We need a kerosene hurricane lantern for farms, fishing boats and households with poor mains power. They want a light that can be carried, hung or stood outdoors, lasts the night and doesn't die in the wind. Plan on 500,000 a year at a factory cost of about $3.50. We're an ordinary lamp and housewares works: plating, machining, wire forming, painting, moulding, press shop, soldering and welding, with the usual suppliers of castings, glass, rubber, fasteners and textiles.

It should burn 12 hours on one fill, stay lit in a 10 m/s gust and keep rain off the flame. Packed with the handle down it must fit 180 mm wide, 140 mm deep and 275 mm high, and weigh under 650 g empty. It must stand on a 20 degree slope. The handle has to take a 20 N snatch. People fill it through a funnel with a 12 mm spout. I want every fuel tank leak-tested at 20 kPa.

Lighting matters most. One thumb, 20 N at most, should open it, and it should stay open while the other hand brings the match. The flame must be adjustable from outside while it burns. Cleaning the glass and changing the wick must need no tools. Use the spares that shops already stock: the half-inch flat wick (12.7 x 2 mm), and the heat-resistant globe that is 84 mm across and 76 mm high, with a 57 mm foot, a 65 mm neck and a 2 mm wall. Allow 1% scatter on the glass.

## Design

**What the night asks for**

I assume that a half-inch wick burns about 14 g/h. Twelve hours then takes 168 g, or 210 ml at 0.8 g/ml. A full lantern weighs about 0.8 kg, or 8 N, so the 20 N snatch is 2.5 times its weight. The other cases are 30 N from a heavy thumb on the lever, 40 N on whatever lifts the chimney, and 20 kPa in the tank.

**Keeping the flame alight and fed**

1. *Fresh air comes down two side tubes.* Holes beside the burner would be simplest, but a gust would blow straight through them. Feeding flue gas back down the tubes resists wind too, but that air is short of oxygen and dims the flame. So I draw fresh air from under a hood around the chimney. Inlet and outlet are then close together near the top, and a gust acts on both. A baffle sleeve in the hood keeps the inlet apart from the flue.

2. *The tubes are also the frame.* A wire frame with separate ducts would need more pieces and joints, which the $3.50 doesn't allow. Each tube is two pressed halves, 22.5 mm wide over the seams and 16.6 mm deep, with 196 mm² clear inside. One leg of the lifter's staple cuts the right tube to about 157 mm². At the belly the seams stand 11 mm from the glass, which leaves room for guards. Overall width is 161 mm.

3. *The tank is wide and low.* A straight 70 mm tank for the needed 210 ml would be about 55 mm deep. The lantern would grow to about 271 mm and, with its centre of mass near half height, tip at about 14 degrees. Mine has a 107 mm wall and a 124 mm foot, and holds about 297 ml under a soldered deck. The room between deck and dome carries air from the tubes to the burner.

4. *Overfilling spills outside.* The filler leans out 35 degrees. Its spill edge is about 4 mm below the rim of the burner's socket, so fuel runs out there before it reaches the air room. The narrowest bore is 13.9 mm, for the 12 mm spout.

**Opening it with one thumb**

5. *The globe rises on a crank.* Lifting it by hand would leave no hand for the match. One 3 mm wire in C45 steel forms crank, pivots, lever and thumb loop; a riveted linkage would cost more pieces. The crank radius is 21.5 mm, and 48 degrees of lever raises the globe plate 17 mm. That opens about 10 mm between burner and plate for a match.

6. *A spring clamps the glass.* It sits between the chimney's shoulder and the hood. With 1.6 mm wire, 52.4 mm mean diameter and three active coils, its rate is 0.15 N/mm. Squeezed from 87 to 37 mm it gives 7.6 N, so the globe needs no gasket. Latched, it gives 10 N. With 2 N of raised weight, the thumb needs 12 x 20.8 / 44 = 6 N before friction.

7. *The latch is a hooked tooth in a 0.8 mm plate on the left tube.* A ramp pushes the lever 2.5 mm aside. A 45 degree sill then leads it back under the tooth and stops it at 55 degrees. A sideways push frees it.

8. *The globe tips out for cleaning.* A ring on the cap pulls the chimney up 26.8 mm, clear of the glass, and with the wick wound down the plate then tips on the crank. Two welded wire guards hold and protect the globe.

**Burner and weather**

9. *Two star wheels drive the wick.* They bite 0.9 mm into it and move it about 29 mm a turn. The wick tube is 13.2 x 2.3 mm inside. The burner pushes into its socket on three ribs and pulls out by hand for a new wick. Its cup stands 0.15 mm clear of the socket, and a lantern knocked over would pour kerosene through those 11 mm². So a nitrile O-ring of 1.5 mm cord, squeezed 0.25 mm, sits in a groove round the cup and closes the gap.

10. *The rain cap overhangs the flue by 9.7 mm.* This shelters the four chimney windows from rain falling up to 40 degrees off vertical.

**Steel thin enough for 650 g**

11. *Most pressings are 0.35 mm DC01 steel.* There is about 0.13 m² of it, or 0.36 kg. At 0.5 mm it would weigh 0.51 kg and the lantern about 0.7 kg. Stainless would resist rust better, but costs several times as much per kilo. The tank's parts and the other soldered ones are tinned. The flame cone is nickelled, because tin could melt there.

12. *Bail, ring, guards and staple are S355 wire.* The bail is 3 mm. Even if its ears gave no sideways hold, 10 N x 60.7 mm on a section modulus of 2.65 mm³ gives 229 MPa, below the 355 MPa yield.

**Making half a million**

- Tank, deck, hood, baffle, chimney and burner cups: drawn in stages, trimmed and pierced. Walls open toward the mouth. The O-ring's groove is rolled into the burner's cup afterwards, and the socket's rim is deburred so that it doesn't cut the O-ring.
- Tube halves: pressed with flat flanges, then seamed by folding one flange over the other.
- Bottom: dished, double-seamed to the tank and soldered.
- Rain cap, globe plate, flame cone and knob: formed and pierced.
- Filler neck and cap: drawn, with a coarse 3 mm pitch thread rolled in.
- Catch plate, strap, clip, wick tube and bearing plate: blanked and folded. Star wheels and cap plate: blanked flat.
- Wires: bent on automatic formers, with straights between most bends. The chimney spring is coiled.
- Wick shaft: cold-headed.
- Gasket: cut from nitrile sheet.
- Bought: globe, wick and O-ring.
- Soldering comes before paint. Chimney, cap, ring, globe plate and burner body get heat-resistant paint.

**Assembly, from the open tank up**

1. Seam the tubes, tab them into the hood and add the baffle. Tab this frame into the dome and solder.
2. Push in the deck from below. Fit the filler neck and solder both, then seam and solder the bottom. Leak-test with the filler and burner socket plugged.
3. Thread the catch plate on the lifter, fix it to the left tube, and clinch the staple in the right one. Paint, and print the filling mark beside the filler.
4. Put the spring on the chimney and bring both in from below. Tab on the cap plate and curl on the rain cap with its clip and ring.
5. Build the burner round its wick tube, stretch the O-ring over its cup into the groove, thread the wick and push the burner into its socket. Close the bail's eyes in the ears.
6. Build plate, strap, guards, cone and globe. Raise the chimney, set the plate on the burner and close the strap round the crank. Screw on the filler cap.

**Check against the brief**

- 12 hours: to be tested. At 14 g/h, 297 ml gives about 17 hours. The lower filler named below will take some of that, and must leave the 210 ml.
- 10 m/s gust, and rain: to be tested. That gust drives even big drops, falling at 9 m/s, in at atan(10/9) = 48 degrees, past the cap's 40. Before release the cap must reach further over the windows, or the way from them to the flame be shown to stay dry.
- Size: met as drawn, at 161 x 124 x 249 mm with bail and ring down. The lower filler's cap may add at most 16 mm to the depth, which has to be checked.
- Mass: met, at 0.5 to 0.55 kg (0.36 sheet, 0.085 glass, about 0.1 wire and small parts).
- 20 degree slope: met for tipping. Even with the centre of mass at half height, it tips at atan(61/124) = 26 degrees. Missed for fuel: brimful, it may seep at the burner there until the filler sits lower.
- 20 N on the handle: met by the bound above for the bail; the ears are to be tested.
- 12 mm spout: met, at 13.9 mm.
- 20 kPa: to be tested, and only with the filler and socket plugged. The finished tank breathes only round the wick, and that gap can't hold 20 kPa.
- Thumb force: to be tested. With friction and the ramp I estimate up to 17 N.
- Stays open: to be tested. The latched lever's centre sits only about 1 mm inside the tooth's tip, and the lifter can float 1.5 mm sideways in the catch plate. The tooth's hold against a knock has to be worked out first, and the tooth made longer if it falls short.
- Flame adjustable from outside, no tools: met as drawn, by the knob, ring and push-in burner. Whether a hand can still pull the burner out against its O-ring has to be tested.
- Stocked wick and globe: met. The wick has 0.5 mm of play across its width; the neck has at least 0.5 mm a side in the chimney, against 0.3 mm of scatter.
- $3.50: not costed. The doubled-up tubes, one-wire lifter and single main sheet gauge serve it.

Trade-offs I accept, all but the first and the last:

- Tipped over, the lantern still leaks at the burner, round the wick. Brimful, it may also seep there on a 20 degree slope. Alight, either can start a fire.
  - Against the first, the O-ring seals the burner's cup in its socket, which leaves the tank only the gap round the wick to breathe through. Whether that gap vents a warming tank, and what it weeps with the lantern on its side, has to be tested, and the burner pulls out harder.
  - Against the second, the filler must sit lower, with its spill edge so far below the deck that a tank filled on the level keeps air at the wick tube's lower end, on the slope too. Filled with the cap uphill it could still run over at the burner, so a mark printed beside the cap says to fill it level. How far the edge drops has to be worked out; it comes off the 87 ml to spare, and the cap will stand out further.
- The wick has no stop and can be wound right out.
- The spring grows as it is squeezed and may rub on the baffle. With the ring pulled right up it is nearly solid.
- The burner's ribs are only 0.08 mm tight on diameter, about the scatter of drawn cups. The O-ring, a key and the lowered globe plate still hold a loose burner.
- If the chimney jams, I estimate that 15 to 20 N on the lever could bend the catch plate's corners. A heavy thumb gives 30 N, so this stays open: the corners need ribs or thicker sheet.

I haven't yet drawn the lower filler, or the mark beside it, into the model below. They keep kerosene away from the flame, so I won't release the lantern without them, nor before the sealed burner has been tested warm and on its side.

design.py (build123d, millimetres) builds the pieces and their assembly, and ends with product, the parts list, where each made piece names the folder of its shop programs. Its other words: bodies: what moves as one, the first standing still; joins: how the copies of a body hold; joints: a tree, each at 0 in the pose drawn; after: joints that move first; holds_by: the pair that keeps a setting, or hand, or load; stops: copies that meet at the end of a range; loops: pins that close a linkage; couples: gears, screws, belts and cables; followers: pushed along until they touch; springs: their two ends; cables: drawn only; order: each copy with the way it comes from, and how far; show: about six seconds of the product at work; comes_out: pulls right out; slack: loose by nature, but captive; along: threaded on before the wire is fixed; pushed: stays until it is moved on; in_place: wound, tied or threaded where it sits; limbs: a latch, tab or flap that bends as part of its piece; yearly: how many are made in a year; spec: the ratings, loads, sizes and flows of such a product; turn: leaves its place by turning; lead: screwed in along its way; aside: pushed off its place meanwhile. Part 1 of 2:

FILE: design.py
"""Cold-blast kerosene hurricane lantern, pressed from thin steel sheet."""
from functools import cache
from itertools import pairwise
from math import asin, copysign, cos, degrees, pi, radians, sin, tan

from build123d import *


# A profile lists its ends as (r, z) and its corners as (r, z, radius); the sheet lies to its right.
# Round pieces have their origin on the lantern's axis, at the floor.
T = 0.35  # sheet
SOLDER, PLAY, RUN = 0.05, 0.1, 0.25  # a side: in a soldered lap, beside a tab, in a painted running fit

# Tank
FOOT_R, SEAM_H, TANK_R, TANK_TOP = 60.7, 3.8, 53.5, 53.5
TANK = [(0, TANK_TOP), (27, TANK_TOP, 4), (41.5, 47.5, 40), (TANK_R, 37, 2), (TANK_R, 11.5, 3), (FOOT_R, 7.3, 4), (FOOT_R, SEAM_H)]
SCROLL_W = 2
SCROLL = [((0, -43.5), (3, -44), (6, -43)), ((6, -43), (11, -37.5), (16.5, -40)), ((16.5, -40), (18.5, -42), (22, -42)),
          ((14, -42), (11.5, -40.5), (9.5, -43)), ((9.5, -43), (12, -46), (16, -45)), ((0, -47.5), (3, -47), (5.5, -46.5)),
          ((0, -38.5), (1.5, -38.3), (3, -37.5))]  # arcs of the ornament's right half, from above
LAYER, SEAM_HOOK, SEAM_BEND = T + SOLDER, 2.3, 0.22  # the double seam at the foot: five layers
BOTTOM = [(0, 5), (FOOT_R - LAYER, 5, 1.5), (FOOT_R - LAYER, T, 0.6)]  # recess
THROAT_D = 41  # air opening under the burner
DECK_Z, DECK_R, SOCKET_R, SOCKET_TOP = 37.7, TANK_R - LAYER, 12, 52.5  # pushed home, its shoulder stops under the dome
DECK = [(SOCKET_R + T, SOCKET_TOP), (SOCKET_R + T, 41.5, 2), (24, DECK_Z, 10), (DECK_R, DECK_Z, 1.5), (DECK_R, 32.5)]

# Filler: it leans out on a flat in the dome, where its origin lies; its lip is 5 below the socket's rim
FILLER_AT, FILLER_LEAN, FILLER_FLAT_R = (0, 43.3, 44.3), 35, 20
FILLER = Pos(FILLER_AT) * Rot(-FILLER_LEAN, 0, 0)
NECK_R, NECK_TOP, NECK_LIP, STEM_R, STEM_L = 9.2, 10, 1.7, 7.3, 15
NECK = [(NECK_R, 0, 0.7), (STEM_R, 0, 0.3), (STEM_R, -STEM_L)]  # shoulder, and the stem through dome and deck
STEM_Y = FILLER_AT[1] - (FILLER_AT[2] - DECK_Z + T / 2) * tan(radians(FILLER_LEAN))  # where the stem crosses the deck
STEM_HOLE = (STEM_R + PLAY, (STEM_R + PLAY) / cos(radians(FILLER_LEAN)) + T / 2)
PITCH, THREAD_R, THREAD_H, THREAD_Z, THREAD_LAG = 3, 0.95, 0.7, 5, 1.35  # the cap's thread bears under the neck's
GASKET_T, SQUEEZE = 1.5, 0.25
LID_R, LID_TOP = NECK_R + THREAD_H + 0.15 + T, NECK_TOP + GASKET_T - SQUEEZE + T
LID = [(0, LID_TOP), (LID_R, LID_TOP, 0.7), (LID_R, 2.2)]
GASKET_D = 2 * (LID_R - T) + 0.3  # it wedges in the cap
FLUTES, FLUTE_R, FLUTE_H, FLUTE_Z = 20, 1.2, 0.4, (NECK_TOP - 2.5, LID_TOP - 0.4)

# Air tubes: drawn for the right side; the left tube is the same, turned half round
TUBE_W, SEAM_W, FOLD_W, END_FLANGE = 8.6, 11.25, 1.4, 1.8  # half widths of tube and seam, full widths of fold and flange
TUBE_H = 8.3  # half depth
SHOULDER, KNEE = (50, 196.5, 16), (71.8, 55.5, 22)
TUBE_PATH = [(26, 200.7), SHOULDER, KNEE, (22, 39.3)]
FACET = [(2.3, TUBE_H, 1.5), (TUBE_W - 0.4, 3.2, 1.5)]
EAR, EAR_R, EAR_HOLE = (60.7, 197.7), 10.5, 5.5
HOOD_PORT_Z, TANK_PORT, TANK_PORT_D, DOME_SLOPE = 199.3, (41.8, 0, 46.5), 17.6, 32
END_TAB_W, END_TAB_L = 4, 3  # each half is tabbed through the ports of hood and dome
PORT_HALF = [(7.2, -3.2, 1.5), (END_TAB_W / 2 + 2 * PLAY, -TUBE_H - PLAY, 0.3)]
PORT = [(i * u, j * v, r) for i, j in ((1, 1), (-1, 1), (-1, -1), (1, -1)) for u, v, r in PORT_HALF[::i * j]]  # the hood's port: height, across
NICK_W, NICKS = 0.8, [(166, 1), (144.5, -1), (94, -1), (85, 1)]  # where the fold is notched: height, and outer or inner seam

# Hood and chimney
HOOD_TOP, HOOD_R, SKIRT_R, SKIRT_Z, FLUE_R, CHIMNEY_R = 218.6, 34.7, 39, 180.5, 25, 27.2
HOOD = [(0, HOOD_TOP), (32.3, HOOD_TOP, 2), (32.3, 204.5, 3), (HOOD_R, 201, 3), (HOOD_R, 186.5, 4), (SKIRT_R, 182.5, 1.2), (SKIRT_R, SKIRT_Z)]
GUIDE_D = 2 * FLUE_R + 0.6
VENTS, VENT_R, VENT_D = 24, 28.7, 2.5
BAFFLE_R, BAFFLE_Z, BAFFLE_LIP = CHIMNEY_R + 0.4, 180.6, HOOD[1][0] - T - LAYER
BAFFLE = [(BAFFLE_R, BAFFLE_Z), (BAFFLE_R, 213.5, 1.5), (BAFFLE_LIP, 213.5, 1), (BAFFLE_LIP, 217)]  # its shelf lies above the ports; its lip stops under the hood's top
FLUE_TOP, SPRING_SEAT, LIP_R, LIP_Z, BEAD_R = 235.65, 181, 33, 141.3, 35.2
CHIMNEY = [(FLUE_R, FLUE_TOP), (FLUE_R, SPRING_SEAT, 0.5), (CHIMNEY_R, SPRING_SEAT, 0.85), (CHIMNEY_R, 154, 1.5),
           (33.5, 149.3, 1.5), (34, 144.3, 1.5), (BEAD_R, 143, 1)]
WINDOW_Z, WINDOW = 228.5, [(1.1, 3.6, 5), (3.1, 3, 4), (4.5, 1.9, 1), (4.5, -1)]  # half a notch across the wall: height, depth
AIR_HOLES, AIR_HOLE_Z, AIR_HOLE_D, AIR_HOLE_TURN = 10, 162.3, 5, 6
TABS, TAB_W, TAB_L = 4, 5, 3
SPRING_D, SPRING_WIRE, SPRING_COILS, SPRING_FREE = 54, 1.6, 3, 87
SPRING_FITTED, CHIMNEY_LIFT = HOOD_TOP - T - SPRING_SEAT, 26.8

# Rain cap and pull ring
HEIGHT, CAP_R, TUCK = 245, 34.7, 2  # tuck: width of a rim that is turned in
CAP = [(0, HEIGHT), (13, HEIGHT, 12), (25.5, 240.3, 5), (27.5, 238.5, 3), (CAP_R, FLUE_TOP + 2 * T - 0.1, 0.55)]
CAP_PLATE_D, CAP_SLOT_R, CAP_SLOT = 2 * (CAP_R - T) - 0.4, FLUE_R - T / 2 - 0.05, (2 * T, TAB_W + 0.3)
RING_WIRE, RING_TURN, RING_LEAN = 2.5, 45, 34
RING_Z = HEIGHT + RING_WIRE / 2
RING = [(17.5, 39, 0, 12), (11, 0, 0, 2.5), (2, 0, 0)]  # right half
CLIP_T, CLIP_L, CLIP_WING, CLIP_PLAY = 0.6, 18, 6.5, 0.4
CLIP_TAB_W, CLIP_TAB_L, CLIP_RELIEF = 7, 3, 1.5
CLIP_SLOT_Y, CLIP_SLOT = CLIP_WING - CLIP_T / 2 - PLAY, (CLIP_TAB_W + 0.3, CLIP_T + 0.5)

# Bail: its origin lies between the centres of its eyes
BAIL_WIRE, EYE_R, EYE_NECK, EYE_WRAP, BAIL_LEAN, BAIL_L = 3, 7, 3, 331, 18.2, 129
BAIL_AT = (0, 3, 204.3)
BAIL = [(50, 0, -117, 22), (EAR[0], 0, -14, 20)]  # right half

# Globe, plate, cone and guards
GUTTER_Z, TABLE_Z, RIM_Z, PLATE_R, CONE_R = 70.9, 78, 75.5, 35, 15.5
GLASS, GLOBE_SLOPE, GLOBE_FOOT_R = 2, 0.65, 28.4  # wall and foot
GLOBE_NECK_R, GLOBE_NECK_H = LIP_R - 0.6, 6  # the neck stands in the chimney and keeps the raised globe upright
GLOBE = [(GLOBE_NECK_R, LIP_Z + GLOBE_NECK_H), (GLOBE_NECK_R, LIP_Z + (LIP_R - GLOBE_NECK_R) / GLOBE_SLOPE, 1), (LIP_R + 10 * GLOBE_SLOPE, LIP_Z - 10, 20),
         (41.3, 117, 100), (42.9, 93, 27), (GLOBE_FOOT_R, 75.5, 4), (GLOBE_FOOT_R, GUTTER_Z)]
COLLAR_Z = TABLE_Z + 1.2
PLATE = [(CONE_R + T, COLLAR_Z), (CONE_R + T, TABLE_Z, 0.7), (20.2, TABLE_Z, 1.5), (23.3, GUTTER_Z, 1), (29.3, GUTTER_Z, 1),
         (30.7, RIM_Z, 1), (PLATE_R, RIM_Z, 1)]
HEM_Z, HEM_W, HEM_H = 73.3, 0.9, 1.1
PLATE_HOLES, PLATE_HOLE_R, PLATE_HOLE_D, PLATE_HOLE_ARC = 27, 25.1, 2, (-66, 312)  # the strap is welded in the gap
CONE_TOP, FLAME_SLOT_W, FLAME_SLOT_DEPTH = 94.5, 7, 9.5
CONE = [(0, CONE_TOP), (CONE_R, CONE_TOP, 13.5), (CONE_R, TABLE_Z - T, 0.7), (18, TABLE_Z - T)]
CONE_BEAD = [(CONE_R, COLLAR_Z + 1.7, 0.4), (CONE_R + 0.6, COLLAR_Z + 0.85, 0.6), (CONE_R, COLLAR_Z + 0.05, 0.2)]  # swaged over the collar
GUARD_WIRE, GUARD_Y, HOOK_D, HOOK_BEND, CLINCH = 2, 43.3, 2.5, 1.8, 4
GUARD_TIP, GUARD_SLOPE = (43.3, 128.5), 0.57  # the high end (x, z), and the loop's fall
GUARD_GRIPS = [(42.6, 22), (43.2, 30)]  # a straight's distance from the axis, and its slant: the inner guard closes 0.6 a side over the belly
GUARD_BEND, GUARD_LOW, GUARD_FOOT = 38, (-24, 26), (-35.5, 15, 78.5, 6)  # radius; (x, radius); (x, y, z, radius)
HOOK = (32, 6.8)

# Lifter, staple, strap and catch plate
LIFTER_WIRE, STRAP_T, STRAP_L = 3, 0.5, 19
PIVOT_Y, PIVOT_Z = -(TUBE_H + PLAY + LIFTER_WIRE / 2), 80
CRANK_X, CRANK_Y, CRANK_Z, ARM_Y, ARM_Z = STRAP_L / 2 + 1, -28, GUTTER_Z - T - STRAP_T - RUN - LIFTER_WIRE / 2, -23, 69.5
LEVER_X, LEVER_RISE, LEVER_SPLAY, KINK = -48.5, 48, 7.5, 3.6
LEVER_L, LOOP_R = 44, 5
LIFTER = [(78.5, PIVOT_Y, ARM_Z), (75, PIVOT_Y, PIVOT_Z, 6), (48, PIVOT_Y, PIVOT_Z, KINK), (42.5, ARM_Y, ARM_Z, KINK), (23, ARM_Y, ARM_Z, KINK),
          (CRANK_X, CRANK_Y, CRANK_Z, KINK), (-CRANK_X, CRANK_Y, CRANK_Z, KINK), (-23, ARM_Y, ARM_Z, KINK), (-35.5, ARM_Y, ARM_Z, KINK),
          (-41, PIVOT_Y, PIVOT_Z, KINK), (LEVER_X, PIVOT_Y, PIVOT_Z, KINK)]  # between the last two kinks it floats 1.5 each way in the catch plate's web
LATCHED, PRESSED, SPRUNG = 48, 55, 9  # the lever is pressed down, and gives aside to pass the tooth
STAPLE_WIRE, STAPLE_SPAN, STAPLE_PEAK = 2.5, 12, PIVOT_Y - 3.8
STRAP_END, TIPPED = -23.5, 111.7  # the strap's end is under the plate; tipped out, the guard lies on the tank
CATCH_T, CATCH_BEND, WEB_X, WEB_LEAN, WEB_FOOT, WEB_TOP = 0.8, 0.6, 44.9, 2.7, -21.7, 42  # heights from the pivot
CATCH_TABS, CATCH_TAB_W, CATCH_TAB_L, CATCH_TAB_R, CATCH_TAB_U = (79, 115), 8, 6, 3.5, TUBE_W + 0.35
SILL_Z, LINTEL_Z, POCKET_X, TOOTH_X, PIVOT_HOLE = PIVOT_Z - 6.1, 109.5, 49.4, 52, LIFTER_WIRE + 0.3
SILL_W, SILL_SLOPE = 4.6, 45  # the sill's slope leads the lever in under the tooth
CATCH_WINDOW = [(60, LINTEL_Z, 2), (48.6, LINTEL_Z, 1), (49.2, 98, 5), (TOOTH_X, PIVOT_Z + 1.5, 0.4), (POCKET_X, PIVOT_Z + 1.8, 0.5),
                (POCKET_X, SILL_Z, 1.6), (POCKET_X + SILL_W, SILL_Z + SILL_W * tan(radians(SILL_SLOPE)), 2), (62, 81, 2)]  # lintel, ramp, tooth, pocket, sill

# Burner: its x runs along the wick shaft
BURNER_TURN, BURNER_R, BURNER_TOP, BASE_Z = 128, 25.5, TABLE_Z - 2 * T, TANK_TOP + 2 * T
BURNER = [(0, BURNER_TOP), (18.3, BURNER_TOP, 1.5), (21.5, 71.5, 3), (21.5, 64.5, 2), (23.3, 63, 2), (23.9, BASE_Z + T, 0.4), (BURNER_R, BASE_Z + T, 0.5)]
CUP_Z, CUP_R = 39, SOCKET_R - 0.15 - T
SEAL_D, SEAL_Z = 1.5, 44.5  # an O-ring seals the cup in its socket
GROOVE_R = SOCKET_R - SEAL_D + SQUEEZE
GROOVE = [(CUP_R, SEAL_Z - 1.9, 0.4), (GROOVE_R - T, SEAL_Z - 1.1, 0.6), (GROOVE_R - T, SEAL_Z + 1.1, 0.6), (CUP_R, SEAL_Z + 1.9, 0.4)]
BASE = [(0, CUP_Z), (CUP_R, CUP_Z, 1.5), *GROOVE, (CUP_R, BASE_Z, 1.5), (BURNER_R - T - 0.2, BASE_Z)]
RIBS, RIB_R, RIB_H, RIB_CREST, RIB_Z = 3, 2, 0.35, SOCKET_R + 0.04, (SEAL_Z + 2, BASE_Z + 2)  # above the groove, they hold the burner, pushed into its socket
KEY_W, KEY_Z, KEY_RELIEF = 6, TANK_TOP - TUCK + 0.6, 0.7  # a tab of the rim, in a slot of the tank, lines the wick up with the cone
BURNER_AT = Rot(0, 0, BURNER_TURN)
KEY_AT, KEY_SLOT = BURNER_AT * Pos(0, 0.25 - BURNER_R), (KEY_W + 2 * PLAY, 1)
BASE_HOLES, BASE_HOLE_R, BASE_HOLE_D = 12, 16.8, 5
AIR_SLOT, AIR_SLOT_Y = (19, 7), 7
WICK_W, WICK_T, WICK_TIP = 12.7, 2, 104  # standard half-inch flat wick
WICK_END, WICK_TAIL = 34, (0, -40, 7.2)  # below this height it is limp, and its tail lies on the tank's floor
SLEEVE_W, SLEEVE_T, SLEEVE_Z = WICK_W + 0.5 + 2 * T, WICK_T + 0.3 + 2 * T, (36, 87)  # wick tube
SLEEVE_R = SLEEVE_T / 2 - 0.2
BEARING_T, BEARING_H, BEARING_R, BEARING_SLIT, PRONG = 0.5, 7, 1.5, 0.2, 1.7
WHEEL_R, WHEEL_ROOT, WHEEL_T, WHEEL_X, TEETH, BITE = 5, 3.8, 0.8, 3, 12, 0.9
SHAFT_D, SHAFT_Y, SHAFT_Z, SHAFT_END, KNOB_X = 3, WICK_T / 2 + WHEEL_R - BITE, 56, -10, 55
SHAFT_HOLE, BEARING_HOLE, SLEEVE_HOLE = SHAFT_D + 2 * RUN, SHAFT_D + 0.3, (SLEEVE_W + 2 * SOLDER, SLEEVE_T + 2 * SOLDER)
SHAFT_SLOT, SHAFT_SLOT_AT = (SHAFT_HOLE + 4, SHAFT_HOLE), (SHAFT_Y, SHAFT_Z - 2)  # open below, where the base closes it
WHEEL_SLOT, WHEEL_BORE = (9, WHEEL_T + 0.4), SHAFT_D - 0.06  # pressed on a knurl, which is drawn smooth
COLLAR_D, COLLAR_L, SQUARE, RIVET_D, RIVET_H, POINT = 4.6, 1, 2.2, 4, 0.5, 0.5
KNOB_T, KNOB_HOLE = 0.5, SQUARE + 0.05
KNOB = [(0, KNOB_T), (3, KNOB_T, 0.6), (4.5, 2.2, 1.5), (8, 2.2, 0.6), (8, 4.5)]
SPIGOT_L = KNOB_T + pi * RIVET_D**2 / 4 * RIVET_H / SQUARE**2  # before it is riveted


def beside(profile, by):
    """The profile that runs parallel to this one, `by` to its right."""
    ways = [(Vector(b[:2]) - Vector(a[:2])).normalized() for a, b in pairwise(profile)]
    result = []
    for (u, v, *radius), a, b in zip(profile, [ways[0], *ways], [*ways, ways[-1]]):
        shift = (a + b).cross(Vector(0, 0, 1)) * by / (1 + a.dot(b))
        result.append((u + shift.X, v + shift.Y, *(r + by * copysign(1, a.cross(b).Z) for r in radius)))
    return result


def outline(points):
    """A polygon with its corners rounded."""
    with BuildSketch() as shape:
        with BuildLine():
            FilletPolyline([tuple(p[:2]) for p in points], radius=[p[2] if p[2:] else 0 for p in points], close=True)
        make_face()
    return shape.sketch


def wall(profile, thickness=T):
    """The section of a sheet that follows a profile."""
    return outline(profile + beside(profile, thickness)[::-1])


def shell(profile, thickness=T):
    """A round pressing."""
    with BuildPart() as pressing:
        with BuildSketch(Plane.XZ):
            add(wall(profile, thickness))
        revolve()
    return pressing.part


def filled(profile, to=0):
    """The solid of revolution between a profile that starts on the axis and the height `to`."""
    with BuildPart() as body:
        with BuildSketch(Plane.XZ):
            add(outline([*profile, (profile[-1][0], to), (0, to)]))
        revolve()
    return body.part


def ribs(count, wall_r, height, radius, ends, depth):
    """Upright round ribs that stand `height` out of a cup's wall, `depth` under their outer face."""
    r, low, high = radius - depth, ends[0] + depth, ends[1] - depth
    with BuildPart() as rib:
        with BuildSketch(Plane.XZ):
            add(outline([(0, low), (r, low, r - 0.1), (r, high, r - 0.1), (0, high)]))
        revolve()
    return Part() + [place * rib.part for place in PolarLocations(wall_r + height - radius, count)]


def centre_line(points):
    """Straights and bends through (x, y, z) ends and (x, y, z, radius) corners."""
    at = Vector(points[0])
    with BuildLine() as line:
        for before, corner, after in zip(points, points[1:], points[2:]):
            a, b = ((Vector(q[:3]) - Vector(p[:3])).normalized() for p, q in ((before, corner), (corner, after)))
            reach = corner[3] * tan(radians(a.get_angle(b)) / 2)
            start, end = Vector(corner[:3]) - a * reach, Vector(corner[:3]) + b * reach
            if (start - at).length > 1e-6:
                Line(at, start)
            TangentArc(start, end, tangent=a)
            at = end
        if (Vector(points[-1]) - at).length > 1e-6:
            Line(at, points[-1])
    return line.wire()


def wire(points, d):
    """Round wire bent along a centre line."""
    with BuildPart() as bent:
        with BuildSketch(Plane(points[0], z_dir=Vector(points[1][:3]) - Vector(points[0]))):
            Circle(d / 2)
        sweep(path=centre_line(points))
    return bent.part


def eye(plane, radius, angle, tail=0):
    """Corners of a loop that leaves a plane's origin along its x and curls toward its y."""
    step = radians(angle) / 3
    corners = [(radius / cos(step / 2), step * (k + 0.5)) for k in range(3)]
    points = [(*plane.from_local_coords((r * sin(a), radius - r * cos(a))), radius) for r, a in corners]
    end = Vector(0, radius) + Vector(tail, -radius).rotate(Axis.Z, angle)
    return [*points, tuple(plane.from_local_coords(end))]


def both_sides(half, *middle):
    """The right half of a profile or wire, and before it its mirror image in x."""
    return [*[(-x, *rest) for x, *rest in half[::-1]], *middle, *half]


# ---------------------------------------------------------------- tank
def scrolls(depth):
    """The ornament raised on the dome, `depth` under the outer face."""
    with BuildPart() as relief:
        with BuildSketch():
            for arc in SCROLL:
                SlotArc(Edge.make_three_point_arc(*arc), SCROLL_W - 2 * depth)
            mirror(about=Plane.YZ)
        extrude(amount=TANK_TOP)
        add(filled(beside(TANK, depth - T)), mode=Mode.INTERSECT)
    return relief.part


TANK_PORTS = [Plane(Rot(0, 0, turn) * Pos(TANK_PORT) * Rot(0, DOME_SLOPE, 0)) for turn in (0, 180)]


def filler_flat(depth):
    """What is pressed away for the filler's seat, down to `depth` under its outer face."""
    return FILLER * Pos(0, 0, -depth) * Solid.make_cylinder(FILLER_FLAT_R, 5)


def tank_profile(seamed=True):
    """Its flange is rolled up into the bottom's hook."""
    low, hook_r = T + LAYER, FOOT_R + LAYER + SOLDER
    hook = [(FOOT_R, low, SEAM_BEND), (hook_r, low, SEAM_BEND), (hook_r, low + SEAM_HOOK)]
    return TANK[:-1] + (hook if seamed else [(FOOT_R, low, 0.6), (FOOT_R + SEAM_HOOK + 0.7, low)])

def make_tank(seamed=True):
    with BuildPart() as tank:
        add(shell(tank_profile(seamed)))
        add(scrolls(0) - filled(beside(TANK, T)))
        add(scrolls(T), mode=Mode.SUBTRACT)
        add(filler_flat(T) & filled(beside(TANK, T / 2)))
        add(filler_flat(0), mode=Mode.SUBTRACT)
        with BuildSketch(Plane.XY.offset(DECK_Z)):
            Circle(THROAT_D / 2)
            with Locations(KEY_AT):
                Rectangle(*KEY_SLOT)
        extrude(amount=TANK_TOP, mode=Mode.SUBTRACT)
        with BuildSketch(*TANK_PORTS):
            Circle(TANK_PORT_D / 2)
        with BuildSketch(FILLER):
            Circle(STEM_R + RUN)
        extrude(amount=3, both=True, mode=Mode.SUBTRACT)
    return tank.part


def bottom_profile(seamed=True):
    """Its flange is rolled up round the tank's hook, and tucked in behind it."""
    rim_r, hook_r, top = FOOT_R + 2 * LAYER + SOLDER, FOOT_R + LAYER, SEAM_H - T
    hook = [(rim_r, T, 0.6), (rim_r, top, SEAM_BEND), (hook_r, top, SEAM_BEND), (hook_r, top - SEAM_HOOK)]
    return BOTTOM + (hook if seamed else [(FOOT_R + SEAM_H + SEAM_HOOK + 0.6, T)])


def make_bottom(seamed=True):
    return shell(bottom_profile(seamed))


def make_deck():
    with BuildPart() as deck:
        add(shell(DECK))
        with BuildSketch(Plane.XY.offset(DECK_Z)), Locations((0, STEM_Y)):
            Ellipse(*STEM_HOLE)
        extrude(amount=-T, mode=Mode.SUBTRACT)
    return deck.part


def thread(radius, z, section):
    """One turn of round section on a right-hand helix."""
    with BuildPart() as turn:
        helix = Edge.make_helix(PITCH, PITCH, radius, center=(0, 0, z)).rotate(Axis.Z, 20)
        with BuildSketch(Plane(helix @ 0, z_dir=helix % 0)):
            Circle(section)
        sweep(path=helix, is_frenet=True)
    return turn.part


def neck_profile(rolled=True):
    return ([(NECK_R - NECK_LIP, NECK_TOP), (NECK_R, NECK_TOP, 0.7)] if rolled else [(NECK_R, NECK_TOP + NECK_LIP - 0.6)]) + NECK

def make_filler_neck(rolled=True):
    with BuildPart() as neck:
        add(shell(neck_profile(rolled)))
        if rolled:
            radius = NECK_R + THREAD_H - THREAD_R
            add(thread(radius, THREAD_Z, THREAD_R) - Solid.make_cylinder(NECK_R - T / 2, NECK_TOP))
            add(thread(radius, THREAD_Z, THREAD_R - T), mode=Mode.SUBTRACT)
    return neck.part


def lid_profile(rolled=True):
    """Thread and flutes take up some of the skirt's length."""
    return LID if rolled else [*LID[:-1], (LID_R, LID[-1][1] - 1)]


def make_filler_cap(rolled=True):
    with BuildPart() as cap:
        add(shell(lid_profile(rolled)))
        if rolled:
            inside = filled(beside(LID, T / 2))
            add(ribs(FLUTES, LID_R, FLUTE_H, FLUTE_R, FLUTE_Z, 0) - inside)
            add(ribs(FLUTES, LID_R, FLUTE_H, FLUTE_R, FLUTE_Z, T), mode=Mode.SUBTRACT)
            radius, z = LID_R - T - THREAD_H + THREAD_R, THREAD_Z - THREAD_LAG
            add(thread(radius, z, THREAD_R) & inside)
            add(thread(radius, z, THREAD_R - T), mode=Mode.SUBTRACT)
    return cap.part


def make_gasket():
    with BuildPart() as gasket:
        with BuildSketch():
            Circle(GASKET_D / 2)
        extrude(amount=GASKET_T)
    return gasket.part


# ---------------------------------------------------------------- frame
def leg(z):
    """The plane across the tube's straight leg at height z: x points outward, y to the back."""
    top, low = Vector(SHOULDER[0], 0, SHOULDER[1]), Vector(KNEE[0], 0, KNEE[1])
    up = (top - low).normalized()
    return Plane(low + up * (z - low.Z) / up.Z, x_dir=(up.Z, 0, -up.X), z_dir=up)


TUBE_SECTION = both_sides([*FACET, (TUBE_W, T, 0.7), (SEAM_W - FOLD_W, T)])
TUBE_LINE = [(x, 0, z, *r) for x, z, *r in TUBE_PATH]


def duct(section, floor=0):
    """A section, closed at y = floor, swept along the tube."""
    way = Vector(TUBE_LINE[1][:3]) - Vector(TUBE_LINE[0])
    ends = [(u, floor) for u, v in (section[-1], section[0]) if abs(v - floor) > 1e-6]
    with BuildPart() as swept:
        with BuildSketch(Plane(TUBE_LINE[0], x_dir=Vector(0, 1, 0).cross(way), z_dir=way)):
            add(outline(section + ends))
        sweep(path=centre_line(TUBE_LINE))
    return swept.part


@cache
def seats(by):
    """Hood and tank, grown by `by`: the tube's ends are flanged to lie on them."""
    return filled(beside(HOOD, -by), SKIRT_Z - 1) + filled(beside(TANK, -by))


def tab_lanes(y0, y1):
    """The room of the two end tabs between two depths: one points into the hood, the other down into the tank."""
    hood = Plane(((HOOD_R**2 - TUBE_H**2) ** 0.5, 0, HOOD_PORT_Z), x_dir=(0, 0, -1), z_dir=(1, 0, 0))
    with BuildPart() as lanes:
        with BuildSketch(hood, Plane(TANK_PORT)), Locations((0, (y0 + y1) / 2)):
            Rectangle(END_TAB_W, y1 - y0)
        extrude(amount=END_TAB_L + 2 * T, both=True)
    return lanes.part & seats(SOLDER + T)


def end_tabs(folded):
    """The tabs run on from the tube's crest, and are laid over inside the wall."""
    straight = tab_lanes(TUBE_H - T, TUBE_H)
    return (straight + (tab_lanes(TUBE_H - T, TUBE_H + END_TAB_L) & seats(-T))) - seats(-2 * T) if folded else straight


@cache
def end_flanges():
    rim = [*beside([(0, TUBE_H), *FACET, (TUBE_W, 0)], -END_FLANGE)[1:-1], (TUBE_W + END_FLANGE, 0)]
    return (duct(both_sides(rim)) & seats(SOLDER + T)) - tab_lanes(TUBE_H, 2 * TUBE_H)


def seam(inset):
    """The outline of the tube with its ear, drawn in by `inset`."""
    with BuildSketch() as shape:
        SlotArc(centre_line([(x, z, 0, *r) for x, z, *r in TUBE_PATH]), 2 * (SEAM_W - inset))
        with Locations(EAR):
            Circle(EAR_R - inset)
    return shape.sketch


@cache
def tube_half(wide, folded=True):
    """The right tube's back half has the wide flange, which is folded over the front half's narrow one."""
    with BuildPart() as half:
        with BuildSketch(Plane.XZ):
            add(seam(T))
        extrude(amount=-T)
        add(duct(TUBE_SECTION))
        add(end_flanges())
        add(duct(beside(TUBE_SECTION, T), -T), mode=Mode.SUBTRACT)
        add(seats(SOLDER), mode=Mode.SUBTRACT)
        add(end_tabs(folded))
        if wide:
            add(fold(folded))
        with BuildSketch(Plane.XZ), Locations(EAR):
            Circle(EAR_HOLE / 2)
        extrude(amount=1, both=True, mode=Mode.SUBTRACT)
    return half.part if wide else mirror(half.part, Plane.XZ)


def fold(folded):
    """The extra width of the wide flange; it stops short of the tube's ends."""
    with BuildPart() as hem:
        with BuildSketch(Plane.XZ.offset(-T)):
            add(seam(0 if folded else -FOLD_W - T))
            add(seam(T), mode=Mode.SUBTRACT)
        extrude(amount=2 * T if folded else T)
        if folded:
            with BuildSketch(Plane.XZ.offset(T)):
                add(seam(0))
                add(seam(FOLD_W), mode=Mode.SUBTRACT)
            extrude(amount=T)
        add(seats(1), mode=Mode.SUBTRACT)
        for z, side in NICKS:
            with BuildSketch(leg(z)), Locations((side * SEAM_W, 0)):
                Rectangle(4 * FOLD_W, 1.5 * TUBE_H)
            extrude(amount=NICK_W / 2, both=True, mode=Mode.SUBTRACT)
    return hem.part


def front_view(plane, across, along):
    """(x, z) of a point that lies so far across and along a section plane."""
    return tuple(plane.from_local_coords((across, 0, along)))[::2]


STAPLE_HOLES = [front_view(leg(PIVOT_Z), 0, side * STAPLE_SPAN / 2) for side in (1, -1)]
TAB_SLOTS = [[front_view(leg(z), CATCH_TAB_U + CATCH_T / 2 + i * (CATCH_T / 2 + PLAY), j * (CATCH_TAB_W / 2 + PLAY))
              for i, j in ((-1, -1), (1, -1), (1, 1), (-1, 1))] for z in CATCH_TABS]


def pierced_tube(left, wide, folded=True):
    """The left tube is slotted for the catch plate, the right one pierced for the staple."""
    with BuildPart() as half:
        add(tube_half(wide, folded))
        with BuildSketch(Plane.XZ):
            if left:
                add([outline(slot) for slot in TAB_SLOTS])
            else:
                with Locations(STAPLE_HOLES):
                    Circle(STAPLE_WIRE / 2 + PLAY)
        extrude(amount=TUBE_H + 1, both=True, mode=Mode.SUBTRACT)
    return half.part


def make_right_tube_back(folded=True):
    return pierced_tube(False, True, folded)


def make_right_tube_front(folded=True):
    return pierced_tube(False, False, folded)


def make_left_tube_front(folded=True):
    return pierced_tube(True, True, folded)


def make_left_tube_back(folded=True):
    return pierced_tube(True, False, folded)


def hood_profile(curled=True):
    return HOOD[:-1] + ([(SKIRT_R, SKIRT_Z, 0.8), (SKIRT_R - TUCK, SKIRT_Z)] if curled else [(SKIRT_R, SKIRT_Z - TUCK + 0.6)])


def make_hood(curled=True):
    with BuildPart() as hood:
        add(shell(hood_profile(curled)))
        with Locations((0, 0, HOOD_TOP)):
            Hole(GUIDE_D / 2, depth=1)
            with PolarLocations(VENT_R, VENTS):
                Hole(VENT_D / 2, depth=1)
        with BuildSketch(Plane.YZ), Locations((0, HOOD_PORT_Z)):
            add(outline(PORT), rotation=90)
        extrude(amount=2 * HOOD_R, both=True, mode=Mode.SUBTRACT)
    return hood.part


def make_baffle():
    return shell(BAFFLE)


def bail_line(closed=True):
    """Each eye is centred on its shank, so that the bail folds down to either side."""
    off = asin(EYE_NECK / (EYE_R + EYE_NECK))
    start, way = Vector(EAR[0], EYE_R * sin(off), -EYE_R * cos(off)), Vector(0, cos(off), sin(off))
    wrap = EYE_WRAP if closed else EYE_WRAP - 120
    neck = (*(start - way * EYE_R * tan(off)), EYE_NECK)
    side = [*BAIL, neck, *eye(Plane(start, x_dir=way, z_dir=(1, 0, 0)), EYE_R, wrap, EYE_R * radians(EYE_WRAP - wrap))]
    return both_sides(side, (0, 0, -BAIL_L, 100))


def make_bail(closed=True):
    return wire(bail_line(closed), BAIL_WIRE)


# ---------------------------------------------------------------- chimney
def chimney_profile(curled=True):
    return CHIMNEY + ([(BEAD_R, LIP_Z, 0.7), (LIP_R, LIP_Z)] if curled else [(BEAD_R, LIP_Z - (BEAD_R - LIP_R) + 0.6)])


def make_chimney(folded=True):
    over, span = FLUE_TOP + 2 * T, degrees(TAB_W / FLUE_R)
    tab = [(FLUE_R - TAB_L, over), (FLUE_R, over, 0.5)] if folded else [(FLUE_R, over + TAB_L - T)]
    with BuildPart() as chimney:
        add(shell(chimney_profile(folded)))
        for k in range(TABS):
            with BuildSketch(Plane.XZ.rotated((0, 0, (k + 0.5) * 360 / TABS - span / 2))):
                add(wall([*tab, (FLUE_R, FLUE_TOP)]))
            revolve(revolution_arc=span)
        if not folded:  # the tabs are left by two notches across the cup's end
            with BuildSketch(Plane.XZ, Plane.YZ), Locations((0, FLUE_TOP)):
                Rectangle(2 * FLUE_R * sin(radians(45 - span / 2)), 2 * TAB_L, align=(Align.CENTER, Align.MIN))
            extrude(amount=FLUE_R, both=True, mode=Mode.SUBTRACT)
        with BuildSketch(Plane.XZ, Plane.YZ):
            add(outline([(FLUE_R - depth, WINDOW_Z + z, *r) for z, depth, *r in both_sides(WINDOW)]))
            mirror(about=Plane.YZ)
        extrude(amount=FLUE_R, both=True, mode=Mode.SUBTRACT)
        with BuildSketch(*[Plane.XZ.rotated((0, 0, AIR_HOLE_TURN + k * 360 / AIR_HOLES)) for k in range(AIR_HOLES)]), Locations((0, AIR_HOLE_Z)):
            Circle(AIR_HOLE_D / 2)
        extrude(amount=BEAD_R, mode=Mode.SUBTRACT)
    return chimney.part


def make_spring():
    with BuildPart() as spring:  # the envelope of the coil, as fitted
        with BuildSketch():
            Circle(SPRING_D / 2)
            Circle(SPRING_D / 2 - SPRING_WIRE, mode=Mode.SUBTRACT)
        extrude(amount=SPRING_FITTED)
    return spring.part


def make_cap_plate():
    with BuildPart() as plate:
        with BuildSketch():
            Circle(CAP_PLATE_D / 2)
            with PolarLocations(CAP_SLOT_R, TABS, 180 / TABS):
                Rectangle(*CAP_SLOT, mode=Mode.SUBTRACT)
        extrude(amount=T)
    return plate.part


def cap_profile(curled=True):
    return CAP + ([(CAP_R, FLUE_TOP - T, 0.5), (CAP_R - TUCK, FLUE_TOP - T)] if curled else [(CAP_R, FLUE_TOP - TUCK + 0.2)])


def make_rain_cap(curled=True):
    with BuildPart() as cap:
        add(shell(cap_profile(curled)))
        with BuildSketch(Plane.XY.offset(HEIGHT)), Locations((0, CLIP_SLOT_Y), (0, -CLIP_SLOT_Y)):
            Rectangle(*CLIP_SLOT)
        extrude(amount=-1, mode=Mode.SUBTRACT)
    return cap.part


def clip_profile(folded=True):
    arch, under = RING_WIRE / 2 + CLIP_PLAY + CLIP_T, -T - CLIP_T
    tab = [(CLIP_WING, CLIP_T, 0.75), (CLIP_WING, under, 0.75), (CLIP_WING - CLIP_TAB_L, under)] if folded else [(CLIP_WING, CLIP_T, 0.9), (CLIP_WING, under - CLIP_TAB_L + 0.8)]
    return both_sides([(arch, RING_WIRE + CLIP_PLAY + CLIP_T, arch - 0.2), (arch, CLIP_T, 0.4), *tab])


def make_ring_clip(folded=True):
    with BuildPart() as clip:
        with BuildSketch(Plane.YZ):
            add(wall(clip_profile(folded), CLIP_T))
        extrude(amount=CLIP_TAB_W / 2, both=True)
        with BuildSketch(Plane.YZ):
            add(wall(clip_profile(folded), CLIP_T))
            Rectangle(2 * (CLIP_WING - CLIP_RELIEF), 2 * CLIP_WING, align=(Align.CENTER, Align.MIN), mode=Mode.INTERSECT)
        extrude(amount=CLIP_L / 2, both=True)
    return clip.part


def make_pull_ring():
    return wire(both_sides(RING), RING_WIRE)


# ---------------------------------------------------------------- globe
def make_globe():
    return shell(GLOBE, GLASS)


def plate_profile(hemmed=True):
    hem = [(PLATE_R, HEM_Z, 0.44), (PLATE_R - HEM_W, HEM_Z, 0.44), (PLATE_R - HEM_W, HEM_Z + HEM_H)]
    return PLATE + (hem if hemmed else [(PLATE_R, HEM_Z - HEM_H)])


def make_globe_plate(hemmed=True):
    with BuildPart() as plate:
        add(shell(plate_profile(hemmed)))
        with Locations((0, 0, TABLE_Z)):
            with PolarLocations(PLATE_HOLE_R, PLATE_HOLES, *PLATE_HOLE_ARC, endpoint=True):
                Hole(PLATE_HOLE_D / 2)
            with GridLocations(2 * HOOK[0], 2 * HOOK[1], 2, 2):
                Hole(HOOK_D / 2)
    return plate.part


def make_flame_cone(swaged=True):
    with BuildPart() as cone:
        add(shell(CONE[:2] + CONE_BEAD * swaged + CONE[2:]))
        with BuildSketch(Plane.YZ), Locations((0, CONE_TOP)):
            SlotOverall(2 * FLAME_SLOT_DEPTH, FLAME_SLOT_W, rotation=90)
        extrude(amount=CONE_R, both=True, mode=Mode.SUBTRACT)
    return cone.part


def guard_line(outer, clinched=True):
    """A slanting loop that springs over the globe's belly; the outer one is welded to the inner one where they cross, in front and behind."""
    y, under = GUARD_Y + outer * GUARD_WIRE, RIM_Z - T - GUARD_WIRE / 2 - PLAY
    hook = (-HOOK[0], HOOK[1])
    end = [(*hook, under, HOOK_BEND), (hook[0], hook[1] - CLINCH, under)] if clinched else [(*hook, under - CLINCH + 0.8)]
    (tip_x, tip_z), grip, slant = GUARD_TIP, GUARD_GRIPS[outer][0], radians(GUARD_GRIPS[outer][1])
    loop = [(tip_x, (grip - tip_x * sin(slant)) / cos(slant), GUARD_BEND), ((grip - y * cos(slant)) / sin(slant), y, GUARD_BEND), (GUARD_LOW[0], y, GUARD_LOW[1])]
    side = [*[(u, v, tip_z - (tip_x - u) * GUARD_SLOPE, r) for u, v, r in loop], GUARD_FOOT, (*hook, RIM_Z + 2, HOOK_BEND), *end]
    return [(x, -y, *rest) for x, y, *rest in side[::-1]] + side


def make_inner_guard(clinched=True):
    return wire(guard_line(False, clinched), GUARD_WIRE)


def make_outer_guard(clinched=True):
    return wire(guard_line(True, clinched), GUARD_WIRE)


def strap_profile(closed=True):
    """A curl round the crank; it hangs straight down until it is fitted."""
    half = LIFTER_WIRE / 2 + RUN + STRAP_T
    front, back, low, top, r = CRANK_Y - half, CRANK_Y + half, CRANK_Z - half, CRANK_Z + half, half - 0.02
    end = CRANK_Z + LIFTER_WIRE / 2
    tail = [(back, end), (back, low, r), (front, low, r)] if closed else [(front, 2 * CRANK_Z - end - pi * (half - STRAP_T / 2))]
    return [*tail, (front, top, r), (STRAP_END, top)]


def make_hinge_strap(closed=True):
    with BuildPart() as strap:
        with BuildSketch(Plane.YZ):
            add(wall(strap_profile(closed), STRAP_T))
        extrude(amount=STRAP_L / 2, both=True)
    return strap.part


# ---------------------------------------------------------------- lift
LEVER_AT, LEVER_WAY = Vector(LEVER_X, PIVOT_Y, PIVOT_Z), Vector(0, 1, 0).rotate(Axis.Z, LEVER_SPLAY).rotate(Axis.X, LEVER_RISE)

def lifter_line():
    tip = Plane(LEVER_AT + LEVER_WAY * LEVER_L, x_dir=LEVER_WAY, z_dir=Vector(-1, 0, 0) + LEVER_WAY * LEVER_WAY.X)
    return LIFTER + eye(tip, LOOP_R, 285)


def make_lifter():
    return wire(lifter_line(), LIFTER_WIRE)


def staple_line(clinched=True):
    back, half = TUBE_H + STAPLE_WIRE / 2, STAPLE_SPAN / 2
    end = [(half, back, 0, 1.9), (half + CLINCH, back, 0)] if clinched else [(half, back + CLINCH - 0.8, 0)]
    return both_sides([(half, -TUBE_H - 1, 0, STAPLE_WIRE), *end], (0, STAPLE_PEAK, 0, 3.1))


def make_staple(clinched=True):
    return wire(staple_line(clinched), STAPLE_WIRE)


WEB = Plane(Pos(WEB_X, 0, PIVOT_Z) * Rot(0, 180 + WEB_LEAN, 0))  # across the web: x points inward, z down
WEB_BEND = [(-2, -TUBE_H), (0, -TUBE_H, CATCH_BEND), (0, -TUBE_H + 1)]


def catch_back():
    """The back plate, as (x, z): an arm to each tab, and between them the window with its ramp and tooth."""
    foot, top = (front_view(WEB, -CATCH_BEND, -h) for h in (WEB_FOOT, WEB_TOP))
    low, high = ([front_view(leg(z), CATCH_TAB_U - CATCH_BEND, j * CATCH_TAB_W / 2) for j in (1, -1)] for z in CATCH_TABS)
    return [foot, top, (56, top[1], 3), *high, *CATCH_WINDOW, *low, (60, foot[1], 8)]


def catch_web():
    """The web, as (y, height above the pivot); the lifter turns in a hole in it."""
    front, root = 5 - PIVOT_Y, -TUBE_H + CATCH_BEND
    return [(root, WEB_FOOT), (front, WEB_FOOT, 3), (front, 8, 5), (root + 5, WEB_TOP, 2), (root, WEB_TOP)]


def catch_tab(folded=True):
    """A tab's section across the tube: through the seam, then down on the front facet."""
    (u1, v1, _), (u0, v0, _) = FACET
    way = Vector(u1 - u0, v1 - v0).normalized()
    knee = Vector(u0, v0) + way * (CATCH_TAB_U - u0) / way.X
    tip = knee + (way if folded else Vector(0, 1)) * CATCH_TAB_L
    start = [(CATCH_TAB_U - CATCH_BEND - 1, -TUBE_H), (CATCH_TAB_U, -TUBE_H, CATCH_BEND)]
    return start + [(knee.X, knee.Y, 1.5)] * folded + [(tip.X, tip.Y)]

def make_catch_plate(folded=True):
    with BuildPart() as catch:
        with BuildSketch(Plane.XZ.offset(TUBE_H)):
            add(outline(catch_back()))
        extrude(amount=CATCH_T)
        with BuildSketch(Plane(WEB.origin, x_dir=WEB.y_dir, z_dir=-WEB.x_dir)):
            add(outline(catch_web()))
        extrude(amount=-CATCH_T)
        with BuildSketch(Plane(WEB.origin, x_dir=WEB.y_dir, z_dir=-WEB.x_dir)), Locations((-PIVOT_Y, 0)):
            Circle(PIVOT_HOLE / 2)
        extrude(amount=-CATCH_T, mode=Mode.SUBTRACT)
        with BuildSketch(WEB.offset(-WEB_TOP)):
            add(wall(WEB_BEND, CATCH_T))
        extrude(amount=WEB_TOP - WEB_FOOT)
        for z in CATCH_TABS:
            with BuildSketch(leg(z)):
                add(wall(catch_tab(folded), CATCH_T))
            extrude(amount=CATCH_TAB_W / 2, both=True)
        short = [e for e in catch.edges().filter_by(GeomType.LINE) if abs(e.length - CATCH_T) < 1e-4 and e.center().X > KNEE[0] - 8]
        fillet(ShapeList(short).sort_by(Axis.Y)[-4:], CATCH_TAB_R)
    return catch.part


# ---------------------------------------------------------------- burner
def burner_profile(crimped=True):
    return BURNER + ([(BURNER_R, TANK_TOP, 0.5), (BURNER_R - TUCK, TANK_TOP)] if crimped else [(BURNER_R, KEY_Z)])


def make_burner_body(crimped=True):
    span = degrees(KEY_W / BURNER_R)
    with BuildPart() as body:
        add(shell(burner_profile(crimped)))
        with BuildSketch(Plane.XZ), Locations((0, TANK_TOP + 0.5)):  # the key is left standing between two notches
            Rectangle(KEY_W + 2 * KEY_RELIEF, 2 * TUCK, align=(Align.CENTER, Align.MAX))
        extrude(amount=BURNER_R + 1, mode=Mode.SUBTRACT)
        with BuildSketch(Plane.XZ.rotated((0, 0, -90 - span / 2))):
            add(wall([(BURNER_R, TANK_TOP + 0.5), (BURNER_R, KEY_Z)]))
        revolve(revolution_arc=span)
        with BuildSketch(Plane.XY.offset(BURNER_TOP)):
            RectangleRounded(SLEEVE_W + 2 * PLAY, SLEEVE_T + 2 * PLAY, SLEEVE_R)
            with Locations((0, AIR_SLOT_Y), (0, -AIR_SLOT_Y)):
                SlotOverall(*AIR_SLOT)
        extrude(amount=-1, mode=Mode.SUBTRACT)
        with BuildSketch(Plane.YZ), Locations(SHAFT_SLOT_AT):
            SlotOverall(*SHAFT_SLOT, rotation=90)
        extrude(amount=BURNER_R, mode=Mode.SUBTRACT)
    return body.part


def cup_ribs(depth):
    return ribs(RIBS, CUP_R + T, RIB_H, RIB_R, RIB_Z, depth) & Solid.make_cylinder(RIB_CREST - depth, RIB_Z[1])


def make_burner_base():
    with BuildPart() as base:
        add(shell(BASE))
        add(cup_ribs(0) - filled(beside(BASE, T / 2), RIB_Z[1]))
        add(cup_ribs(T), mode=Mode.SUBTRACT)
        with Locations((0, 0, BASE_Z)), PolarLocations(BASE_HOLE_R, BASE_HOLES):
            Hole(BASE_HOLE_D / 2)
        with BuildSketch(Plane.XY.offset(CUP_Z)):
            RectangleRounded(*SLEEVE_HOLE, SLEEVE_R)
        extrude(amount=-1, mode=Mode.SUBTRACT)
    return base.part


def make_burner_seal():
    """The O-ring as stretched into its groove; the socket squeezes it."""
    with BuildPart() as seal:
        with BuildSketch(Plane.XZ), Locations((GROOVE_R + SEAL_D / 2 - 0.05, SEAL_Z)):
            Circle(SEAL_D / 2)
        revolve()
    return seal.part


def sleeve_profile():
    """The wick tube's section; its seam lies opposite the wheels."""
    x, y = SLEEVE_W / 2, SLEEVE_T / 2
    return both_sides([(x, y, SLEEVE_R), (x, -y, SLEEVE_R), (0.03, -y)])


def make_wick_tube():
    with BuildPart() as tube:
        with BuildSketch(Plane.XY.offset(SLEEVE_Z[0])):
            add(wall(sleeve_profile()))
        extrude(amount=SLEEVE_Z[1] - SLEEVE_Z[0])
        with BuildSketch(Plane.XZ), Locations((WHEEL_X, SHAFT_Z), (-WHEEL_X, SHAFT_Z)):
            SlotOverall(*WHEEL_SLOT, rotation=90)
        extrude(amount=-SLEEVE_T, mode=Mode.SUBTRACT)
    return tube.part


def bearing_profile(pinched=True):
    """A saddle on the back of the wick tube; its ears hold the shaft, and so the wheels, to the wick."""
    x = SLEEVE_W / 2 + 0.3
    return both_sides([(x, -SLEEVE_T / 2, BEARING_T), (x, SHAFT_Y + BEARING_H / 2 + PRONG * (not pinched))])


def make_bearing_plate(pinched=True):
    """Each ear is a fork, which is pinched shut round the shaft."""
    with BuildPart() as plate:
        with BuildSketch():
            add(wall(bearing_profile(pinched), BEARING_T))
        extrude(amount=BEARING_H / 2, both=True)
        fillet(plate.edges().filter_by(Axis.X).group_by(Axis.Y)[-1], BEARING_R)
        with BuildSketch(Plane.YZ), Locations((SHAFT_Y, 0)):
            Circle(BEARING_HOLE / 2)
            Rectangle(BEARING_H, BEARING_SLIT if pinched else BEARING_HOLE, align=(Align.MIN, Align.CENTER))
        extrude(amount=SLEEVE_W, both=True, mode=Mode.SUBTRACT)
    return plate.part


def make_wick():
    with BuildPart() as wick:
        with BuildSketch(Plane.XY.offset(WICK_END)):
            SlotOverall(WICK_W, WICK_T)
        extrude(amount=WICK_TIP - WICK_END)
    return wick.part


def star():
    return [(r * cos(k * pi / TEETH), r * sin(k * pi / TEETH), 0.25) for k, r in enumerate([WHEEL_R + 0.2, WHEEL_ROOT] * TEETH)]


def make_star_wheel():
    with BuildPart() as wheel:
        with BuildSketch():
            add(outline(star()))
            Circle(WHEEL_BORE / 2, mode=Mode.SUBTRACT)
        extrude(amount=WHEEL_T / 2, both=True)
    return wheel.part


def make_wick_shaft(riveted=True):
    with BuildPart() as shaft:
        with BuildSketch(Plane.XY.offset(KNOB_X)):
            Circle(SHAFT_D / 2)
        extrude(amount=SHAFT_END - KNOB_X)
        chamfer(shaft.edges().sort_by(Axis.Z)[0], POINT)
        with BuildSketch(Plane.XY.offset(KNOB_X)):
            Circle(COLLAR_D / 2)
        extrude(amount=-COLLAR_L)
        with BuildSketch(Plane.XY.offset(KNOB_X)):
            Rectangle(SQUARE, SQUARE)
        extrude(amount=KNOB_T if riveted else SPIGOT_L)
        if riveted:
            with BuildSketch(Plane.XY.offset(KNOB_X + KNOB_T)):
                Circle(RIVET_D / 2)
            extrude(amount=RIVET_H)
    return shaft.part


def make_knob():
    with BuildPart() as knob:
        add(shell(KNOB, KNOB_T))
        with BuildSketch():
            Rectangle(KNOB_HOLE, KNOB_HOLE)
        extrude(amount=KNOB_T, mode=Mode.SUBTRACT)
    return knob.part


LEFT = Rot(0, 0, 180)
CAP_TURN = Rot(0, 0, RING_TURN)
SHAFT_AT = BURNER_AT * Location(Plane.YZ) * Pos(SHAFT_Y, SHAFT_Z)

if __name__ == "__main__":
    wheel = make_star_wheel()
    assembly = Compound(children=[
        Location() * make_tank(),  # Tank-1
        Location() * make_bottom(),  # Bottom-1
        Location() * make_deck(),  # Deck-1
        FILLER * make_filler_neck(),  # Filler neck-1
        FILLER * make_filler_cap(),  # Filler cap-1
        FILLER * Pos(0, 0, NECK_TOP - SQUEEZE) * make_gasket(),  # Gasket-1
        Location() * make_right_tube_back(),  # Right tube back-1
        Location() * make_right_tube_front(),  # Right tube front-1
        LEFT * make_left_tube_front(),  # Left tube front-1
        LEFT * make_left_tube_back(),  # Left tube back-1
        Location() * make_hood(),  # Hood-1
        Location() * make_baffle(),  # Baffle-1
        Pos(BAIL_AT) * Rot(BAIL_LEAN, 0, 0) * make_bail(),  # Bail-1
        Location() * make_chimney(),  # Chimney-1
        Pos(0, 0, SPRING_SEAT) * make_spring(),  # Spring-1
        Pos(0, 0, FLUE_TOP) * make_cap_plate(),  # Cap plate-1
        CAP_TURN * make_rain_cap(),  # Rain cap-1
        CAP_TURN * Pos(0, 0, HEIGHT) * make_ring_clip(),  # Ring clip-1
        CAP_TURN * Pos(0, 0, RING_Z) * Rot(RING_LEAN, 0, 0) * make_pull_ring(),  # Pull ring-1
        Location() * make_globe(),  # Globe-1
        Location() * make_globe_plate(),  # Globe plate-1
        BURNER_AT * make_flame_cone(),  # Flame cone-1
        Location() * make_inner_guard(),  # Inner guard-1
        LEFT * make_outer_guard(),  # Outer guard-1
        Location() * make_hinge_strap(),  # Hinge strap-1
        Location() * make_lifter(),  # Lifter-1
        leg(PIVOT_Z).location * Rot(0, 90, 0) * make_staple(),  # Staple-1
        LEFT * make_catch_plate(),  # Catch plate-1
        BURNER_AT * make_burner_body(),  # Burner body-1
        BURNER_AT * make_burner_base(),  # Burner base-1
        BURNER_AT * make_burner_seal(),  # Burner seal-1
        BURNER_AT * make_wick_tube(),  # Wick tube-1
        BURNER_AT * Pos(0, 0, SHAFT_Z) * make_bearing_plate(),  # Bearing plate-1
        BURNER_AT * make_wick(),  # Wick-1
        SHAFT_AT * make_wick_shaft(),  # Wick shaft-1
        *[SHAFT_AT * Pos(0, 0, x) * wheel for x in (WHEEL_X, -WHEEL_X)],  # Star wheel
        SHAFT_AT * Pos(0, 0, KNOB_X) * make_knob(),  # Knob-1
    ])

ORANGE, GOLD, AMBER = "#d93a12 paint", "#a87408 paint", "#ee8a22 paint"
SHEET = "steel DC01"
WIRE = "structural steel S355"  # bright-drawn low-carbon wire


def made(name, finish, material=SHEET, **more):
    return {name: {"folder": name.lower().replace(" ", "_"), "material": material, "finish": finish, **more}}


X, Z, DOWN, BACK, FRONT = [1, 0, 0], [0, 0, 1], [0, 0, -1], [0, 1, 0], [0, -1, 0]
SHAFT_WAY = SHAFT_AT.z_axis.direction
BAIL_WAY = Vector(DOWN).rotate(Axis.X, BAIL_LEAN)
PIVOT = [0, PIVOT_Y, PIVOT_Z]
CRANK = [0, CRANK_Y, CRANK_Z]
FILLER_WAY = FILLER.z_axis.direction
HALVES = ["Right tube back-1", "Right tube front-1", "Left tube front-1", "Left tube back-1"]
FEED, KNOB_TURN = radians(WHEEL_R - BITE / 2), 270  # mm of wick a degree; degrees until its tip is well down in the tube

product = {
    "name": "Hurricane lantern",
    "yearly": 500000,
